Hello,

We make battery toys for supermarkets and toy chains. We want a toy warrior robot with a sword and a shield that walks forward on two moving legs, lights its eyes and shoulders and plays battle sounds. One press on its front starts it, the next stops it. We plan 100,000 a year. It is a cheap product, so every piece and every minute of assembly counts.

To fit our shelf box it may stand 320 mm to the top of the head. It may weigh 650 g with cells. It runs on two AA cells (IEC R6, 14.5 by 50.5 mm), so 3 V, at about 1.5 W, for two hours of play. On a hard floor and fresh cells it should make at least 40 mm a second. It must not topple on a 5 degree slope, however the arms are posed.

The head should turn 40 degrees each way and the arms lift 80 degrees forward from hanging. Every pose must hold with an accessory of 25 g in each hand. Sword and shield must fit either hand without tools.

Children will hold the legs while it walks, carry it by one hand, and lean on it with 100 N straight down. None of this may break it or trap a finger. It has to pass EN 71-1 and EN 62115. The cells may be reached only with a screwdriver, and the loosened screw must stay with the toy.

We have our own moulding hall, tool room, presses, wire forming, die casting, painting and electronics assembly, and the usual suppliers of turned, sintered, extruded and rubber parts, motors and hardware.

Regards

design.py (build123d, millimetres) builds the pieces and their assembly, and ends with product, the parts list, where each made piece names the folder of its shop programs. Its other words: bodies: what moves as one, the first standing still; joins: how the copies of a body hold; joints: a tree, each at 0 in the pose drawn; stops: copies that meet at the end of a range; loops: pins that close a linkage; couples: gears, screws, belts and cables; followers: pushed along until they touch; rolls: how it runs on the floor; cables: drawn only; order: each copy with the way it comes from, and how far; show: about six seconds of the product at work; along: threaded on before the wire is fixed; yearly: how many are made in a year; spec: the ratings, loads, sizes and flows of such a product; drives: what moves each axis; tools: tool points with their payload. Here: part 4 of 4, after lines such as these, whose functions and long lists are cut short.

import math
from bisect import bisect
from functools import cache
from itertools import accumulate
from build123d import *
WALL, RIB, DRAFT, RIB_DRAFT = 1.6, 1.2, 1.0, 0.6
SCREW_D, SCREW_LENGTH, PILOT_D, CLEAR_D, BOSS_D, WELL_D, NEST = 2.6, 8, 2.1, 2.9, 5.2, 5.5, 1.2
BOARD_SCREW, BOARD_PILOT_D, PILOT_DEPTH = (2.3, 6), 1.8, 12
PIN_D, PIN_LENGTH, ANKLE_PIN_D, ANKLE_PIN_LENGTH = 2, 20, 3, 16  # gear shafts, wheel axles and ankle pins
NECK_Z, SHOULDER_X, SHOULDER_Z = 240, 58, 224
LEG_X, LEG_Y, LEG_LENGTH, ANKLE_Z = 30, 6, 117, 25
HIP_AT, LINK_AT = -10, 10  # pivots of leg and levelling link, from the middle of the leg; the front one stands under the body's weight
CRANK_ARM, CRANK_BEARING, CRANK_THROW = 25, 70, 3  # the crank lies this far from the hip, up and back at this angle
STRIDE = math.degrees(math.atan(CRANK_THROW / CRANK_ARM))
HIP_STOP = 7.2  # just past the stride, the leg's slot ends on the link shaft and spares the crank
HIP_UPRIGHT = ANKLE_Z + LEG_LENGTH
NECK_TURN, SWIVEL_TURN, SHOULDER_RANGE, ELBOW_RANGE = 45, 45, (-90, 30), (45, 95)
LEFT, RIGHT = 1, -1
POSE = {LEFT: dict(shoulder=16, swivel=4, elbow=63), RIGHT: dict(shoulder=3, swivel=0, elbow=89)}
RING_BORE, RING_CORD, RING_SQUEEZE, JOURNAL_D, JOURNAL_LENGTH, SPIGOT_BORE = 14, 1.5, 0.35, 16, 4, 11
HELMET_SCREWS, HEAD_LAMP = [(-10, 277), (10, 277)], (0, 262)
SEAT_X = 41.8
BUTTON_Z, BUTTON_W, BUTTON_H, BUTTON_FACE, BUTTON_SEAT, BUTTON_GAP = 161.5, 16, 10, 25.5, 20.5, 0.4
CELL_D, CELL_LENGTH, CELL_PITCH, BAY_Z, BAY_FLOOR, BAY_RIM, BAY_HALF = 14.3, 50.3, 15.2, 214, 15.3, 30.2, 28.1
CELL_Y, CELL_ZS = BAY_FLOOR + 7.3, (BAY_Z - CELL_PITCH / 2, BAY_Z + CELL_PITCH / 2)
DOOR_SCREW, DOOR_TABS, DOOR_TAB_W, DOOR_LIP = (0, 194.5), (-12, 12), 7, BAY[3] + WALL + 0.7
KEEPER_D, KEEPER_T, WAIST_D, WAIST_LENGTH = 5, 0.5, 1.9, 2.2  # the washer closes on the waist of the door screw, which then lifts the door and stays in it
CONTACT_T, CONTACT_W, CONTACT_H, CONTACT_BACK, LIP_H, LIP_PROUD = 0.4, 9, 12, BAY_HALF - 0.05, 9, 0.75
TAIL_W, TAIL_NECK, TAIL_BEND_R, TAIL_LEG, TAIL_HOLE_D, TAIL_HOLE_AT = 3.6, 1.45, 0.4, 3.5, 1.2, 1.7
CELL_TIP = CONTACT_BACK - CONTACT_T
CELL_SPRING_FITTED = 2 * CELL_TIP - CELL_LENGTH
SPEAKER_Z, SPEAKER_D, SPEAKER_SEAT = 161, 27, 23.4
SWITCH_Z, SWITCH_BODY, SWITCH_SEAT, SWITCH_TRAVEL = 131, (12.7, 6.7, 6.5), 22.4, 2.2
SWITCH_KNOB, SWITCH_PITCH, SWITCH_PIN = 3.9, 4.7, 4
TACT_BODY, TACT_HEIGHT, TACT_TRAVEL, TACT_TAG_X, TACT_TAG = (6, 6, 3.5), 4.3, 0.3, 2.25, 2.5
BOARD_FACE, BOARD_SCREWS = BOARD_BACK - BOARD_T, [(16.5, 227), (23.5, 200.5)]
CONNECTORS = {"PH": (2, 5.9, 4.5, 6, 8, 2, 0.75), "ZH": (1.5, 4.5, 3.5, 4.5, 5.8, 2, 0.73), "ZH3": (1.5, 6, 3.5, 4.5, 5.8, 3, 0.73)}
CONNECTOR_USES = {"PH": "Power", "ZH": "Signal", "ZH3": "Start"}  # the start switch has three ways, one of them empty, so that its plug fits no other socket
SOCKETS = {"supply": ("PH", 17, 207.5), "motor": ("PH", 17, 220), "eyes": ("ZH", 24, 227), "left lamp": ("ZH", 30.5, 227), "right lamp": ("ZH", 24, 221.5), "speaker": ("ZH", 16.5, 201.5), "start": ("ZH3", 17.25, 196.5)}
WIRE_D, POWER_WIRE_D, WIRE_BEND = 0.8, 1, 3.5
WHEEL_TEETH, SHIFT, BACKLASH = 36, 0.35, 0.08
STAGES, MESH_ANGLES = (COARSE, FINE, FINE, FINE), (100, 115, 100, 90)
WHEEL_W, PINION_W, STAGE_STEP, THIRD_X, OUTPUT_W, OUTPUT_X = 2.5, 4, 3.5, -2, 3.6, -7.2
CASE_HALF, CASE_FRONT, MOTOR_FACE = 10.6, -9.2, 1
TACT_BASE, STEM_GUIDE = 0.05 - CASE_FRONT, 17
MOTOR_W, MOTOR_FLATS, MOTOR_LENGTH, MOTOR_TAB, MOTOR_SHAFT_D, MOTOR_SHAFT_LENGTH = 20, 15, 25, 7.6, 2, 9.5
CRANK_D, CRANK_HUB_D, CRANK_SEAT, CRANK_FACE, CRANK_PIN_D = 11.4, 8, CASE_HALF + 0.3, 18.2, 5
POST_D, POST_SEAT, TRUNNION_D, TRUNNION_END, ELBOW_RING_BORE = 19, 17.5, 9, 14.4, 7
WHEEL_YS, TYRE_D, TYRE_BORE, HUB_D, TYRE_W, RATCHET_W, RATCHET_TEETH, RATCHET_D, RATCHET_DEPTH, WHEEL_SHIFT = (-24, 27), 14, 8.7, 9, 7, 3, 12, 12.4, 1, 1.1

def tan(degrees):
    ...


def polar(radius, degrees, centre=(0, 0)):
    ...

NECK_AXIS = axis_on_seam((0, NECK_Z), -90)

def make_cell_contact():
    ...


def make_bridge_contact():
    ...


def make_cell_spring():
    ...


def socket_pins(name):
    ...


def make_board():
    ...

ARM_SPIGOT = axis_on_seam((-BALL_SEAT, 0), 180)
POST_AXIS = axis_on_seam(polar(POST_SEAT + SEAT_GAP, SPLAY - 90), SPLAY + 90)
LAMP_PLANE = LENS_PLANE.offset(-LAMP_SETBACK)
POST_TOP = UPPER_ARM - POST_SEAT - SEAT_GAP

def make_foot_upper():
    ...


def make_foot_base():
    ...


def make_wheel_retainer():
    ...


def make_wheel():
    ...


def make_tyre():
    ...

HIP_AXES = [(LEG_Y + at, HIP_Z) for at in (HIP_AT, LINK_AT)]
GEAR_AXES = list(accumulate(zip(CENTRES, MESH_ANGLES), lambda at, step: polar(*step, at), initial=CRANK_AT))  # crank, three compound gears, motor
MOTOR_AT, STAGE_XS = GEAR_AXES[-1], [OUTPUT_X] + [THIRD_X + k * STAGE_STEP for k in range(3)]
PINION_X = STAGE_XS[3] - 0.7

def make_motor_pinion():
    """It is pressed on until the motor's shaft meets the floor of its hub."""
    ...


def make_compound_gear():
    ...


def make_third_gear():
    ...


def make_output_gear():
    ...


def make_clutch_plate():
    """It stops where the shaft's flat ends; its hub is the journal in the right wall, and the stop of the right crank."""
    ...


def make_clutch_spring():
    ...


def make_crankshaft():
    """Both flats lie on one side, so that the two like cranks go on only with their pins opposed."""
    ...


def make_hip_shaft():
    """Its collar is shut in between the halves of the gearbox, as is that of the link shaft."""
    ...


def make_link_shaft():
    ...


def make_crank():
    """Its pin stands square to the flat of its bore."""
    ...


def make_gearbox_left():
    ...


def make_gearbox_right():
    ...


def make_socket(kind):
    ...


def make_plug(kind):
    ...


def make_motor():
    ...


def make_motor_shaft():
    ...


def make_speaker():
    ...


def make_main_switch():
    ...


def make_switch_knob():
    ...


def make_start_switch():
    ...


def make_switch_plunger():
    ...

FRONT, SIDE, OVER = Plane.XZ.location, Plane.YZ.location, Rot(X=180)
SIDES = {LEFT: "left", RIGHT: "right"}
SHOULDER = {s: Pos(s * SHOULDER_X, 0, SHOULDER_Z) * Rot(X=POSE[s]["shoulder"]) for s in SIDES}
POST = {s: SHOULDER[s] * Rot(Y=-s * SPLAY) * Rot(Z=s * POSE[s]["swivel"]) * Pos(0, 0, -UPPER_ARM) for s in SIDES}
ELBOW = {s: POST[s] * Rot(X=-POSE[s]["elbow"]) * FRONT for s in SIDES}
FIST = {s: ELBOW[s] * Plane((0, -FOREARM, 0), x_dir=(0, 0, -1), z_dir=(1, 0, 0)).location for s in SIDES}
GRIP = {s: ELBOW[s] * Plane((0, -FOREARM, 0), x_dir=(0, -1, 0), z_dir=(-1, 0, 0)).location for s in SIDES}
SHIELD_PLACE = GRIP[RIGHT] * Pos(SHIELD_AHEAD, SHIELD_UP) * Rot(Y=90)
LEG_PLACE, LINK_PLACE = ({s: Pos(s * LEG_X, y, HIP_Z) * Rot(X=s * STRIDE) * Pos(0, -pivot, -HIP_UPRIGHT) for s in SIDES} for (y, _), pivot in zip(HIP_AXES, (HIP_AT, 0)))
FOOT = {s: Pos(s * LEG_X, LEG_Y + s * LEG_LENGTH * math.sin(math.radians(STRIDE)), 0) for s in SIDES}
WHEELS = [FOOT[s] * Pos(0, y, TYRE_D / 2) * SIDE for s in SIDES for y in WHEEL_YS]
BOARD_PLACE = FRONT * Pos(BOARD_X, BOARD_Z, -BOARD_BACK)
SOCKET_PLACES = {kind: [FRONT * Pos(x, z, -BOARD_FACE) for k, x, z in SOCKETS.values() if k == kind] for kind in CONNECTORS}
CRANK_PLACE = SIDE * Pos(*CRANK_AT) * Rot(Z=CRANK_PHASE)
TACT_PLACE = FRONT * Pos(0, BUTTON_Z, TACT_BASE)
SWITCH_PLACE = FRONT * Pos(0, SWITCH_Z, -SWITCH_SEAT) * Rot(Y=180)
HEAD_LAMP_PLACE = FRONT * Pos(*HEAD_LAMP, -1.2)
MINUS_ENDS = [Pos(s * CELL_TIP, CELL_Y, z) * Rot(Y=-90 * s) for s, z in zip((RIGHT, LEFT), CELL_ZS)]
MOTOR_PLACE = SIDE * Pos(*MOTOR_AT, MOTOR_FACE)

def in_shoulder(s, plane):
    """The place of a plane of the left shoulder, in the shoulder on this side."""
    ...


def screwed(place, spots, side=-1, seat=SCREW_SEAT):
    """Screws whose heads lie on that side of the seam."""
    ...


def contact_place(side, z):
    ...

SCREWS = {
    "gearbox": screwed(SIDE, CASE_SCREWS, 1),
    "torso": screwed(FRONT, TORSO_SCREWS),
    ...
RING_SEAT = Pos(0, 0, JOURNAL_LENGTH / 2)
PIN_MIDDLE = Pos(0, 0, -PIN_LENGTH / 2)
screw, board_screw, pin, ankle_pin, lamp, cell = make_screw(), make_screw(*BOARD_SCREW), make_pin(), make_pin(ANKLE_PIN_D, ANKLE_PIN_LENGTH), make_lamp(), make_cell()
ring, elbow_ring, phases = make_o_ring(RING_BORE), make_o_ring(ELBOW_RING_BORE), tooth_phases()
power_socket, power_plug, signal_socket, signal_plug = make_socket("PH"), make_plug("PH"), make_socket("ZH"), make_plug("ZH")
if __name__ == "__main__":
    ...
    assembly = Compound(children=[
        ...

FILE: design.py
        *[place[s] * SIDE * Pos(pivot, ANKLE_Z, -ANKLE_PIN_LENGTH / 2) * ankle_pin for s in SIDES for place, pivot in ((LEG_PLACE, HIP_AT), (LINK_PLACE, 0))],  # Ankle pin
        *[FOOT[s] * make_foot_base() for s in SIDES],  # Foot base
        *[FOOT[s] * make_foot_upper() for s in SIDES],  # Foot upper
        *[FOOT[s] * make_wheel_retainer() for s in SIDES],  # Wheel retainer
        *[place * make_wheel() for place in WHEELS],  # Wheel
        *[place * make_tyre() for place in WHEELS],  # Tyre
        *[place * PIN_MIDDLE * pin for place in WHEELS],  # Wheel axle
        SIDE * make_gearbox_left(),  # Gearbox left-1
        SIDE * make_gearbox_right(),  # Gearbox right-1
        MOTOR_PLACE * make_motor(),  # Motor-1
        MOTOR_PLACE * make_motor_shaft(),  # Motor shaft-1
        SIDE * Pos(*MOTOR_AT, PINION_X) * Rot(Z=phases[4]) * make_motor_pinion(),  # Motor pinion-1
        *[SIDE * Pos(*GEAR_AXES[k], STAGE_XS[k]) * Rot(Z=phases[k]) * make_compound_gear() for k in (2, 3)],  # Compound gear
        SIDE * Pos(*GEAR_AXES[1], THIRD_X) * Rot(Z=phases[1]) * make_third_gear(),  # Third gear-1
        *[SIDE * Pos(*GEAR_AXES[k]) * PIN_MIDDLE * pin for k in (1, 2, 3)],  # Gear shaft
        CRANK_PLACE * Pos(0, 0, OUTPUT_X) * make_output_gear(),  # Output gear-1
        CRANK_PLACE * Pos(0, 0, OUTPUT_X) * make_clutch_plate(),  # Clutch plate-1
        CRANK_PLACE * Pos(0, 0, OUTPUT_X + OUTPUT_W) * make_clutch_spring(),  # Clutch spring-1
        CRANK_PLACE * make_crankshaft(),  # Crankshaft-1
        *[CRANK_PLACE * Rot(Y=turn) * make_crank() for turn in (0, 180)],  # Crank
        SIDE * Pos(*HIP_AXES[0]) * make_hip_shaft(),  # Hip shaft-1
        SIDE * Pos(*HIP_AXES[1]) * make_link_shaft(),  # Link shaft-1
        BOARD_PLACE * make_board(),  # Board-1
        *[place * power_socket for place in SOCKET_PLACES["PH"]],  # Power socket
        *[place * power_plug for place in SOCKET_PLACES["PH"]],  # Power plug
        *[place * signal_socket for place in SOCKET_PLACES["ZH"]],  # Signal socket
        *[place * signal_plug for place in SOCKET_PLACES["ZH"]],  # Signal plug
        SOCKET_PLACES["ZH3"][0] * make_socket("ZH3"),  # Start socket-1
        SOCKET_PLACES["ZH3"][0] * make_plug("ZH3"),  # Start plug-1
        TACT_PLACE * make_start_switch(),  # Start switch-1
        TACT_PLACE * make_switch_plunger(),  # Switch plunger-1
        SWITCH_PLACE * make_main_switch(),  # Main switch-1
        SWITCH_PLACE * Pos(SWITCH_TRAVEL / 2, 0) * make_switch_knob(),  # Switch knob-1
        FRONT * Pos(0, SPEAKER_Z, -SPEAKER_SEAT) * make_speaker(),  # Speaker-1
        HEAD_LAMP_PLACE * lamp,  # Eye lamp-1
        *[in_shoulder(s, LAMP_PLANE) * lamp for s in SIDES],  # Shoulder lamp
        *[place * Pos(0, 0, CELL_SPRING_FITTED) * cell for place in MINUS_ENDS],  # Cell
        *[place * make_cell_spring() for place in MINUS_ENDS],  # Cell spring
        *[contact_place(RIGHT, z) * make_cell_contact() for z in CELL_ZS],  # Cell contact
        contact_place(LEFT, BAY_Z) * make_bridge_contact(),  # Bridge contact-1
        FRONT * NECK_AXIS.location * RING_SEAT * ring,  # Friction ring-1
        *[in_shoulder(s, axis) * RING_SEAT * ring for s in SIDES for axis in (ARM_SPIGOT, POST_AXIS)],  # Friction ring
        *[POST[s] * SIDE * Pos(0, 0, x) * elbow_ring for s in SIDES for x in (-12.5, 12.5)],  # Elbow ring
        *[place * screw for places in SCREWS.values() for place in places],  # Screw
        *[place * board_screw for place in screwed(FRONT, BOARD_SCREWS, 1, -BOARD_FACE)],  # Board screw
    ])


# ---------------------------------------------------------------- the product
def point(place, x=0, y=0, z=0):
    return [round(v, 3) for v in (place * Pos(x, y, z)).position]


def way(place, x=0, y=0, z=0):
    return [round(b - a, 5) for a, b in zip(place.position, (place * Pos(x, y, z)).position)]


def screws(name):
    first = 1 + sum(len(places) for places in list(SCREWS.values())[:list(SCREWS).index(name)])
    return [f"Screw-{first + k}" for k in range(len(SCREWS[name]))]


def made(material, finish, *names, **words):
    return {n: {"folder": n.lower().replace(" ", "_"), "material": material, "finish": finish, **words} for n in names}


def hinge(name, on, moves, at, axis=(1, 0, 0), **words):
    return {"name": name, "type": "hinge", "on": on, "moves": moves, "at": list(at), "axis": list(axis), **words}


def put(copies, towards=None, travel=30, **words):
    return {"put": [copies] if isinstance(copies, str) else copies, **({"from": list(towards), "travel": travel} if towards else {}), **words}


def group(name, *steps):
    return {"group": name, "steps": list(steps)}


X, Y, Z, NEG_X, NEG_Y, NEG_Z = (1, 0, 0), (0, 1, 0), (0, 0, 1), (-1, 0, 0), (0, -1, 0), (0, 0, -1)
WHITE, RED, NATURAL = "#f1f1f1 plastic", "#c01f22 plastic", "#ece6d6 plastic"
MOTOR_NAME, TACT_NAME, SLIDE_NAME = "DC motor FA-130, 3 V 0.76 W, knurled shaft, with 100 nF suppressor", "tactile switch 6 x 6 x 4.3, 50 mA", "slide switch SS12D10, 3 A"
PIN_NAME = f"ISO2338 {PIN_D}x{PIN_LENGTH}"
SOCKET_COPIES, PLUG_COPIES = ([f"{use} {part}-{k + 1}" for kind, use in CONNECTOR_USES.items() for k in range(len(SOCKET_PLACES[kind]))] for part in ("socket", "plug"))
GEAR_BODIES = ["crank", "third gear", "second gear", "first gear", "rotor"]
GEAR_COPIES = ["Output gear-1", "Third gear-1", "Compound gear-1", "Compound gear-2", "Motor pinion-1"]

pieces = {
    **made("ABS", WHITE, "Torso front", "Torso back", "Cell door", "Helmet front", "Helmet back", "Shield", "Shield grip", "Foot base", "Wheel retainer", "Ankle strut", "Level link",
           *(f"{p} {n}" for p in ("Shoulder front", "Shoulder back", "Forearm top", "Forearm bottom", "Leg outer", "Leg inner") for n in SIDES.values())),
    **made("ABS", RED, "Crest", "Chest plate", "Belt button", "Knee cap", "Foot upper", "Shield inlay"),
    **made("ABS", "#7c7c7e paint", "Fist left", "Fist right", "Hand plate"),
    **made("ABS", "#9c9c9e paint", "Sword"),
    **made("ABS", "#353233 plastic", "Arm post"),
    **made("ABS", "#d9d4c3 plastic", "Gearbox left", "Gearbox right"),
    **made("ABS", "#1e1c1f plastic", "Visor"),
    **made("PC", "#fff1e4 plastic", "Eye lens"),  # opal
    **made("PC", "#d3221f plastic", "Lens"),  # clear red
    **made("acetal (POM)", NATURAL, "Motor pinion", "Compound gear", "Third gear", "Output gear", "Clutch plate", "Crank", "Wheel"),
    **made("TPE", "black rubber", "Tyre"),
    **made("bolt steel 23MnB4", "nickel", "Crankshaft", "Hip shaft", "Link shaft"),
    **made("spring steel", "steel", "Clutch spring"),
    **made("spring steel", "nickel", "Cell spring"),
    **made("steel DC01", "nickel", "Cell contact", "Bridge contact", set=True),
    **made("FR4", "green", "Board"),
    **{n: {"bought": PIN_NAME} for n in ("Gear shaft", "Wheel axle")},
    "Ankle pin": {"bought": f"ISO2338 {ANKLE_PIN_D}x{ANKLE_PIN_LENGTH}"},
    "Screw": {"bought": f"TAPPING {SCREW_D}x{SCREW_LENGTH}"},
    "Board screw": {"bought": f"TAPPING {BOARD_SCREW[0]}x{BOARD_SCREW[1]}"},
    "Door screw": {"bought": f"captive pan-head tapping screw {SCREW_D} x {SCREW_LENGTH}, waist {WAIST_D} x {WAIST_LENGTH}", "material": "steel", "finish": "zinc steel", "grams": 0.5,
                   "threads": [{"male": True, "d": SCREW_D, "pitch": -1, "from": [0, 0, -WAIST_LENGTH], "to": [0, 0, -SCREW_LENGTH]}]},
    "Screw keeper": {"bought": f"push-on retaining washer with spring fingers for {SCREW_D} screws, {KEEPER_D} x {KEEPER_T}", "material": "PA6", "finish": NATURAL, "grams": 0.01, "flexible": True},
    "Power socket": {"bought": "JST B2B-PH-K socket, 2 ways, 2 A", "material": "PA6", "finish": NATURAL, "grams": 0.15},
    "Power plug": {"bought": "JST PHR-2 plug with crimped contacts, 2 A", "material": "PA6", "finish": NATURAL, "grams": 0.15},
    "Signal socket": {"bought": "JST B2B-ZR socket, 2 ways, 1 A", "material": "PA6", "finish": NATURAL, "grams": 0.08},
    "Signal plug": {"bought": "JST ZHR-2 plug with crimped contacts, 1 A", "material": "PA6", "finish": NATURAL, "grams": 0.07},
    "Start socket": {"bought": "JST B3B-ZR socket, 3 ways, 1 A", "material": "PA6", "finish": NATURAL, "grams": 0.11},
    "Start plug": {"bought": "JST ZHR-3 plug with crimped contacts, 1 A", "material": "PA6", "finish": NATURAL, "grams": 0.09},
    "Friction ring": {"bought": f"ORING {RING_BORE}x{RING_CORD}"},
    "Elbow ring": {"bought": f"ORING {ELBOW_RING_BORE}x{RING_CORD}"},
    "Cell": {"bought": "CELL AA"},
    "Eye lamp": {"bought": "LED 3", "finish": "#ffb070 plastic"},
    "Shoulder lamp": {"bought": "LED 3", "finish": "#ff3020 plastic"},
    "Motor": {"bought": MOTOR_NAME, "material": "steel", "finish": "zinc steel", "grams": 14},
    "Motor shaft": {"bought": MOTOR_NAME, "material": "steel", "finish": "steel", "grams": 1},
    "Speaker": {"bought": "speaker 27 mm, 8 ohm 0.5 W", "material": "steel", "finish": "zinc steel", "grams": 5},
    "Start switch": {"bought": TACT_NAME, "material": "PA6", "finish": "black plastic", "grams": 0.2},
    "Switch plunger": {"bought": TACT_NAME, "material": "PA6", "finish": "black plastic", "grams": 0.05},
    "Main switch": {"bought": SLIDE_NAME, "material": "steel", "finish": "nickel", "grams": 1.5},
    "Switch knob": {"bought": SLIDE_NAME, "material": "PA6", "finish": "black plastic", "grams": 0.15},
}
bodies = {
    "torso": ["Torso back-1"],
    "head": ["Helmet front-1", "Helmet back-1", "Visor-1", "Eye lens-1", "Crest-1", "Eye lamp-1", "Friction ring-1", *screws("head")],
    "button": ["Belt button-1"],
    "plunger": ["Switch plunger-1"],
    "knob": ["Switch knob-1"],
    # The output gear turns with the crankshaft only until its clutch slips
    "crank": ["Crankshaft-1", "Output gear-1", "Clutch plate-1", "Clutch spring-1", "Crank-1", "Crank-2"],
    **{GEAR_BODIES[k]: [GEAR_COPIES[k]] for k in (1, 2, 3)},
    "rotor": ["Motor shaft-1", "Motor pinion-1"],
}
joins = [["Chest plate-1", "Torso front-1", "glue"], ["Crest-1", "Helmet front-1", "glue"], ["Eye lens-1", "Visor-1", "glue"], ["Eye lamp-1", "Helmet back-1", "glue"], ["Speaker-1", "Torso back-1", "glue"], ["Main switch-1", "Torso back-1", "glue"],
         ["Motor pinion-1", "Motor shaft-1", "press"], ["Sword-1", "Fist left-1", "snap"], ["Shield grip-1", "Fist right-1", "snap"],
         ["Shield inlay-1", "Shield-1", "glue"], ["Shield grip-1", "Shield inlay-1", "glue"],
         *([c, "Crankshaft-1", "press"] for c in ("Clutch plate-1", "Crank-1", "Crank-2")),
         *([socket, "Board-1", "solder"] for socket in SOCKET_COPIES), *([plug, socket, "press"] for plug, socket in zip(PLUG_COPIES, SOCKET_COPIES)),
         ["Cell spring-1", "Cell contact-1", "solder"], ["Cell spring-2", "Bridge contact-1", "solder"]]

# Gears, crank journals and crank pins run greased in moulded holes; the clutch plate's hub bears on ABS at 0.03 m/s and 0.3 MPa.
# Each bar of a leg's parallelogram has 0.2 of play in all, on a base of 20: 0.6 degrees of lean at most.
joints = [
    *(hinge(name, "torso", name, (0, *at)) for name, at in zip(GEAR_BODIES, GEAR_AXES)),
    hinge("neck", "torso", "head", (0, 0, NECK_Z), Z, range=[-NECK_TURN, NECK_TURN], holds_by=["Friction ring-1", "Torso front-1"]),
    {"name": "start button", "type": "slide", "on": "torso", "moves": "button", "at": point(TACT_PLACE), "axis": Y, "range": [0, BUTTON_GAP + TACT_TRAVEL], "holds_by": "hand"},
    {"name": "start switch", "type": "slide", "on": "torso", "moves": "plunger", "at": point(TACT_PLACE), "axis": Y, "range": [0, TACT_TRAVEL]},
    {"name": "main switch", "type": "slide", "on": "torso", "moves": "knob", "at": point(SWITCH_PLACE), "axis": X, "range": [0, SWITCH_TRAVEL], "holds_by": ["Switch knob-1", "Main switch-1"]},
]
stops = [{"joint": "neck", "at": NECK_TURN, "between": ["Helmet front-1", "Torso front-1"]}, {"joint": "neck", "at": -NECK_TURN, "between": ["Helmet back-1", "Torso back-1"]},
         {"joint": "start button", "at": 0, "between": ["Belt button-1", "Torso front-1"]}, {"joint": "start switch", "at": TACT_TRAVEL, "between": ["Switch plunger-1", "Start switch-1"]},
         *({"joint": "main switch", "at": at, "between": ["Switch knob-1", "Main switch-1"]} for at in (0, SWITCH_TRAVEL))]
loops, rolling, limb_steps = [], [], []

for k, (s, n) in enumerate(SIDES.items(), 1):
    pose, inward, outward = POSE[s], (-s, 0, 0), (s, 0, 0)
    shoulder_ring, post_ring, elbow_rings = f"Friction ring-{2 * k}", f"Friction ring-{2 * k + 1}", [f"Elbow ring-{2 * k - 1}", f"Elbow ring-{2 * k}"]
    front, back, top, bottom, post = f"Shoulder front {n}-1", f"Shoulder back {n}-1", f"Forearm top {n}-1", f"Forearm bottom {n}-1", f"Arm post-{k}"
    base, strut, link, strut_pin, link_pin = f"Foot base-{k}", f"Ankle strut-{k}", f"Level link-{k}", f"Ankle pin-{2 * k - 1}", f"Ankle pin-{2 * k}"
    # Sword and shield click out and fit either fist, and the sword can be turned in it
    bodies |= {
        f"{n} shoulder": [front, back, f"Lens-{k}", f"Shoulder lamp-{k}", shoulder_ring, *screws(f"{n} shoulder")],
        f"{n} upper arm": [post, post_ring, *elbow_rings],
        f"{n} forearm": [top, bottom, f"Fist {n}-1", f"Hand plate-{k}", *screws(f"{n} forearm"), *(["Sword-1"] if s == LEFT else ["Shield-1", "Shield inlay-1", "Shield grip-1"])],
        f"{n} leg": [f"Leg outer {n}-1", f"Leg inner {n}-1", f"Knee cap-{k}", strut, *screws(f"{n} leg")],
        f"{n} link": [link],
        f"{n} foot": [base, f"Foot upper-{k}", f"Wheel retainer-{k}", strut_pin, link_pin, *screws(f"{n} foot"), *screws(f"{n} retainer")],
    }
    joins.append([f"Hand plate-{k}", f"Fist {n}-1", "glue"])
    lift, swivel = [a - pose["shoulder"] for a in SHOULDER_RANGE], [a - pose["swivel"] for a in (-SWIVEL_TURN, SWIVEL_TURN)]
    bend, swing = [a - pose["elbow"] for a in ELBOW_RANGE], [a - s * STRIDE for a in (-HIP_STOP, HIP_STOP)]
    joints += [
        hinge(f"{n} shoulder", "torso", f"{n} shoulder", (s * SEAT_X, 0, SHOULDER_Z), range=lift, holds_by=[shoulder_ring, "Torso front-1"]),
        hinge(f"{n} swivel", f"{n} shoulder", f"{n} upper arm", point(POST[s], z=POST_TOP), way(POST[s], z=s), range=swivel, after={f"{n} shoulder": -30}, holds_by=[post_ring, front]),
        hinge(f"{n} elbow", f"{n} upper arm", f"{n} forearm", point(POST[s]), way(POST[s], x=-1), range=bend, holds_by=[elbow_rings[0], top]),
        hinge(f"{n} hip", "torso", f"{n} leg", point(LEG_PLACE[s], 0, HIP_AT, HIP_UPRIGHT), range=swing),
        hinge(f"{n} link", "torso", f"{n} link", point(LINK_PLACE[s], z=HIP_UPRIGHT), range=swing),
        hinge(f"{n} ankle", f"{n} leg", f"{n} foot", point(LEG_PLACE[s], 0, HIP_AT, ANKLE_Z), NEG_X, range=swing),
    ]
    stops += [{"joint": f"{n} {joint}", "at": at, "between": between_} for joint, ends, pairs in (
        ("shoulder", lift, ([back, "Torso back-1"], [front, "Torso front-1"])), ("swivel", swivel, ([post, front], [post, back])), ("elbow", bend, ([post, bottom], [post, top])),
        ("hip", swing, [[f"Leg inner {n}-1", "Link shaft-1"]] * 2)) for at, between_ in zip(ends, pairs)]
    loops += [{"between": [f"{n} leg", "crank"], "type": "slot", "at": point(CRANK_PLACE, s * CRANK_THROW, 0, s * (CRANK_FACE + 1.5)), "axis": X, "along": way(LEG_PLACE[s], 0, *polar(1, CRANK_BEARING))},
              {"between": [f"{n} link", f"{n} foot"], "at": point(LINK_PLACE[s], z=ANKLE_Z), "axis": X}]
    wheels = []
    for j, end in enumerate(("toe", "heel"), 2 * k - 1):
        name, at = f"{n} {end}", point(WHEELS[j - 1])
        bodies |= {f"{name} axle": [f"Wheel axle-{j}"], f"{name} wheel": [f"Wheel-{j}", f"Tyre-{j}"]}
        joins.append([f"Tyre-{j}", f"Wheel-{j}", "press"])
        # The axle rolls along its slot rather than sliding, and the tooth at the slot's front then locks the wheel
        joints += [{"name": f"{name} ratchet", "type": "slide", "on": f"{n} foot", "moves": f"{name} axle", "at": at, "axis": NEG_Y, "range": [0, WHEEL_SHIFT], "holds_by": "load"}, hinge(f"{name} wheel", f"{name} axle", f"{name} wheel", at)]
        stops += [{"joint": f"{name} ratchet", "at": shift, "between": [f"Wheel axle-{j}", base]} for shift in (0, WHEEL_SHIFT)]
        rolling.append([f"{name} wheel", f"Tyre-{j}"])
        limb_steps.append(group(f"{name} wheel", put(f"Wheel-{j}"), put(f"Tyre-{j}", NEG_X, 12), put(f"Wheel axle-{j}", X, 20)))
        wheels.append(put(f"@{name} wheel", NEG_Z, 20))
    ahead, behind, under = way(SHOULDER[s], y=-1), way(SHOULDER[s], y=1), way(ELBOW[s], z=-1)
    limb_steps += [
        group(f"{n} strut", put(strut), put(strut_pin, X, 20)),
        group(f"{n} link", put(link), put(link_pin, X, 20)),
        group(f"{n} leg", put(base), *wheels, put(f"Wheel retainer-{k}", NEG_Z, 15), put(screws(f"{n} retainer"), NEG_Z, 15), *[put(f"@{n} strut", Z, 15), put(f"@{n} link", Z, 15)][::s],
              put(f"Foot upper-{k}", path=[[0, 0, 30], way(LEG_PLACE[s], z=115)]), put(screws(f"{n} foot"), NEG_Z, 15),
              put(f"Leg outer {n}-1", outward, 40), put(f"Knee cap-{k}", inward, 30), put(f"Leg inner {n}-1", inward, 40), put(screws(f"{n} leg"), inward, 35)),
        group(f"{n} post", put(post), put(post_ring, way(POST[s], z=1), 10), put(elbow_rings[0], way(POST[s], x=-1), 8), put(elbow_rings[1], way(POST[s], x=1), 8)),
        group(f"{n} fist", put(f"Fist {n}-1"), put(f"Hand plate-{k}", way(FIST[s], z=s), 12)),
        group(f"{n} forearm", put(top), put(f"@{n} post", path=[way(ELBOW[s], z=-5), way(ELBOW[s], y=35)]), put(f"@{n} fist", under, 30), put(bottom, under, 30), put(screws(f"{n} forearm"), under, 30)),
        group(f"{n} arm", put(back), put(f"@{n} forearm", ahead, 35), put(f"Shoulder lamp-{k}", ahead, 15), put(f"Lens-{k}", ahead, 30), put(front, ahead, 30), put(screws(f"{n} shoulder"), behind, 30), put(shoulder_ring, inward, 10)),
    ]

order = [
    group("motor", put(["Motor-1", "Motor shaft-1"]), put("Motor pinion-1", X, 10)),
    group("clutch", put("Crankshaft-1"), put("Clutch spring-1", NEG_X, 25), put("Output gear-1", NEG_X, 18), put("Clutch plate-1", NEG_X, 14)),
    group("gearbox", put("Gearbox right-1"), put([f"Gear shaft-{k}" for k in (1, 2, 3)], X), put("@motor", X, 45), put("@clutch", X), *(put(c, X, 25) for c in GEAR_COPIES[1:4]),
          put(["Hip shaft-1", "Link shaft-1"], X, 45), put(["Start switch-1", "Switch plunger-1"], X, 10), put("Gearbox left-1", X, 45), put(screws("gearbox"), X, 20), put("Crank-1", X, 10), put("Crank-2", NEG_X, 10)),
    *limb_steps,
    group("walker", put("@gearbox"), put("@left leg", X, 40), put("@right leg", NEG_X, 40)),
    group("visor", put("Visor-1"), put("Eye lens-1", Y, 20)),
    group("head", put("Helmet back-1"), put("Eye lamp-1", NEG_Y, 15), put("@visor", NEG_Y, 25), put("Helmet front-1", NEG_Y), put(screws("head"), Y), put("Crest-1", Z, 15), put("Friction ring-1", NEG_Z, 10)),
    group("board", put("Board-1"), put(SOCKET_COPIES, NEG_Y, 10)),
    group("chest", put("Torso front-1"), put("Chest plate-1", NEG_Y, 10)),
    group("shield", put("Shield-1"), put("Shield inlay-1", way(SHIELD_PLACE, z=-1)), put("Shield grip-1", way(SHIELD_PLACE, z=-1))),
    group("minus contact", put("Cell contact-1"), put("Cell spring-1", X, 10)),
    group("door", put("Cell door-1"), put("Screw keeper-1", NEG_Y, 5)),
    group("bridge", put("Bridge contact-1"), put("Cell spring-2", NEG_X, 10)),
    put("Torso back-1"), put("@minus contact", Y), put("Cell contact-2", Y), put("@bridge", Y), put("Speaker-1", NEG_Y), put(["Main switch-1", "Switch knob-1"], NEG_Y),
    put("@board", NEG_Y), put(["Board screw-1", "Board screw-2"], NEG_Y, 25), put("@walker", NEG_Y, 70), put("@left arm", NEG_Y, 60), put("@right arm", NEG_Y, 60), put("@head", NEG_Y, 50),
    put(PLUG_COPIES, NEG_Y, 15), put("Belt button-1", NEG_Y, 10), put("@chest", NEG_Y, 50), put(screws("torso"), Y, 40),
    put(["Cell-1", "Cell-2"], Y, 25), put("@door", path=[[0, 1.2, -6], [0, 20, 0]], turn={"at": [0, BAY_RIM + WALL, DOOR_LIP], "axis": X, "angle": 11}), put("Door screw-1", Y, 15),
    put("Sword-1", way(GRIP[LEFT], y=1), 35), put("@shield", way(GRIP[RIGHT], y=1), 35),
]


def lead(colour, d, *stretches):
    """A wire along these (body, corners), bent round each corner."""
    corners = [(body, Vector(p)) for body, points in stretches for p in points]
    ways = [(b - a).normalized() for (_, a), (_, b) in zip(corners, corners[1:])]
    spots = [(*corners[0], ways[0])]
    for (body, p), before, after in zip(corners[1:], ways, ways[1:]):
        reach = WIRE_BEND * tan(before.get_angle(after) / 2)
        spots += [(body, p - before * reach, before), (body, p + after * reach, after)]
    spots.append((*corners[-1], ways[-1]))
    return {"d": d, "finish": f"{colour} plastic", "through": [[body, [round(v, 2) for v in p], [round(v, 3) for v in heading]] for body, p, heading in spots]}


def from_plug(name, j, y):
    """Out of its plug, and forward to its first bend at y."""
    x, z = socket_pins(name)[j]
    return [(x, BOARD_FACE - CONNECTORS[SOCKETS[name][0]][4], z), (x, y, z)]


def lamp_lead(s, j):
    y, inside = j - 0.5, in_shoulder(s, LAMP_PLANE)
    if s == LEFT:
        chest = from_plug("left lamp", j, -9 - j) + [(29.5 + j, -13 - j, 218), (27.5 + j, -9, 211), (27.5 + j, y - 2, 214), (31, y, 223.6)]
    else:
        chest = from_plug("right lamp", j, -9 - j) + [(16, -7 - j, 227.2 + j), (11, y, 227.2 + j), (-24, y, 227.2 + j), (-31, y, 223.6)]
    return lead(POLES[j], WIRE_D, ("torso", chest), (f"{SIDES[s]} shoulder", [point(SHOULDER[s], -s * 12, y, 0.3), point(inside, -2.5 * y, 0, -8), point(inside, -2.5 * y, 0, -4)]))


def eye_lead(j):
    x = 1.4 * (j - 0.5)
    return lead(POLES[j], WIRE_D, ("torso", from_plug("eyes", j, -4 - j) + [(15, -3 - j, 229.7 + j), (9, 2.5, 229.7 + j), (x, 2.5, 229.7 + j)]), ("head", [(x, 2.5, 246), (x, 4.6, 255), (x, 4.6, HEAD_LAMP[1] - 0.25)]))


def speaker_lead(j):
    x, side = (3.25, -3.25)[j], 12.6 + j
    return lead(("yellow", "white")[j], WIRE_D, ("torso", from_plug("speaker", j, -5.5) + [(side + 4, -8, 192), (side + 4, -3, 183), (side, 4, 175.5 + j), (side, 19.4, 175.2 + j), (x, 19.6, 175.5 + j), (x, 19.8, SPEAKER_Z + 10.7)]))


def start_lead(j):
    x, y, z = (-TACT_TAG_X, TACT_TAG_X)[j], -TACT_BASE - 0.8, BUTTON_Z + TACT_BODY[1] / 2 + TACT_TAG
    return lead(("blue", "green")[j], WIRE_D, ("torso", from_plug("start", j, -3) + [(13.5 + j, -7, 187), (13.5 + j, -10.5, 180), (13.5 + j, -11, z + 5.2 - j), (x, y - 0.7, z + 5.2 - j), (x, y, z)]))


def motor_lead(j):
    x, y, z, over = MOTOR_FACE - MOTOR_LENGTH - 2.8, MOTOR_AT[0] + MOTOR_TAB * (2 * j - 1), MOTOR_AT[1], 3 + 1.3 * j
    return lead(POLES[j], POWER_WIRE_D, ("torso", from_plug("motor", j, -5) + [(11.5 + 1.8 * j, -5.3, 226.7), (11.5 + 1.8 * j, over, 225), (-16, over, 225), (x, y, 224), (x, y, z + 1)]))


POLES, TAIL_X, TAIL_Y = ("red", "black"), TAIL_BEND_R + TAIL_HOLE_AT - CELL_TIP, BAY_FLOOR - TAIL_NECK - TAIL_BEND_R - CONTACT_T
SWITCH_PIN_Y = SWITCH_SEAT - SWITCH_BODY[2] - SWITCH_PIN
# Supply: one rail of 3 V from two AA cells in series, through the main switch, the supply plug and a 1.1 A resettable fuse on the board; 0.5 A when it walks and sounds, 0.95 A while the clutch slips, 2 A for a moment at the start.
# The voice chip U1 has its own rail, behind a Schottky diode and 220 uF: it sinks by 0.15 V while the motor runs up, and the sound begins after that.
# Motor: low-side MOSFET Q1 (4.2 A, fully on from 1.8 V) with flyback diode, by the motor plug. Eye lamp and both shoulder lamps: outputs of U1, each with its resistor, by their own
# plugs and leads through the hollow spigots of neck and shoulders. Speaker: transistor Q2, by the speaker plug. Start switch: in the gearbox's front, by its plug to the chip's input.
# The main switch cuts everything. Supply and motor have AWG 26 leads (2.2 A) and PH plugs (2 A), the others AWG 28 and ZH plugs, that of the start switch with three ways. All are plugged in from the front before the chest, which carries no lead, goes on.
cables = [
    lead("red", POWER_WIRE_D, ("torso", [(TAIL_X, TAIL_Y, CELL_ZS[1] - TAIL_W / 2), (TAIL_X + 0.5, TAIL_Y - 0.6, 214), (-15, 11.8, 200), (-12.3, 13.7, 186), (-12.3, 13.7, 156), (-12.3, 7, 146), (-12.3, 3.5, SWITCH_Z), (-SWITCH_PITCH, 4, SWITCH_Z), (-SWITCH_PITCH, SWITCH_PIN_Y, SWITCH_Z)])),
    lead("red", POWER_WIRE_D, ("torso", from_plug("supply", 0, -6.5) + [(12.8, -6.5, 194), (12.2, -5.5, 157), (12.2, 3, 148), (12.2, 3, SWITCH_Z), (0, 4, SWITCH_Z), (0, SWITCH_PIN_Y, SWITCH_Z)])),
    lead("black", POWER_WIRE_D, ("torso", from_plug("supply", 1, -10.5) + [(13, -10.5, 217), (12.4, -4, 222.4), (7, 4.5, 222.4), (0, 10.5, 222.4), (-10, 9.5, 213), (TAIL_X, 10, 213), (TAIL_X, TAIL_Y, CELL_ZS[0] + TAIL_W / 2)])),
    *(wire for j in (0, 1) for wire in (motor_lead(j), speaker_lead(j), start_lead(j), eye_lead(j), lamp_lead(LEFT, j), lamp_lead(RIGHT, j))),
]

product = {
    "name": "Walking toy warrior robot with sword and shield",
    "yearly": 100000,
    "pieces": pieces, "bodies": bodies, "joins": joins, "joints": joints, "stops": stops, "loops": loops,
    "couples": [{"follows": GEAR_BODIES[k + 1], "drive": GEAR_BODIES[k], "ratio": -WHEEL_TEETH / STAGES[k][1], "between": [GEAR_COPIES[k + 1], GEAR_COPIES[k]]} for k in range(4)],
    "followers": [{"joint": "start switch", "between": ["Switch plunger-1", "Belt button-1"], "toward": -1}],
    # The motor runs free at 12,300 rpm and stalls at 3.5 mN m: through 153 to 1 at 65 % that is 80 rpm and 0.35 N m. Walking takes 0.02 N m, at 76 rpm.
    # The clutch slips between 0.07 N m (greased) and 0.11 (dry). Each stroke loses 6 of its 28 mm before the wheels lock: 44 mm a turn, 56 mm a second.
    "drives": [{"joint": "crank", "by": ["Motor-1", "Motor shaft-1"], "rated": 0.065, "peak": 0.11, "speed": 456}],
    "tools": [{"on": f"Fist {n}-1", "at": point(GRIP[s]), "payload_kg": 0.025} for s, n in SIDES.items()],
    "rolls": {"along": NEG_Y, "wheels": rolling},
    "cables": cables, "order": order,
    "show": [
        {"move": {"start button": BUTTON_GAP + TACT_TRAVEL}, "seconds": 0.2},
        {"move": {"start button": 0}, "light": True, "seconds": 0.2},
        {"move": {"crank": 720, "roll": 88}, "seconds": 1.8, "steady": True},
        {"move": {"left shoulder": -85, "left elbow": 25, "right shoulder": -30, "right elbow": -30, "neck": 30}, "seconds": 1},
        {"move": {"left shoulder": -20, "left elbow": -10, "left swivel": 25, "right swivel": 25, "neck": -25}, "seconds": 0.8},
        {"move": {"left shoulder": 0, "left elbow": 0, "left swivel": 0, "right shoulder": 0, "right elbow": 0, "right swivel": 0, "neck": 0}, "seconds": 0.8},
        {"move": {"crank": 1260, "roll": 154}, "seconds": 1.3, "steady": True},
    ],
    "spec": {"grams": 471, "size": [None, None, 290], "volts": 3, "watts": 1.5, "run_hours": 2},
}
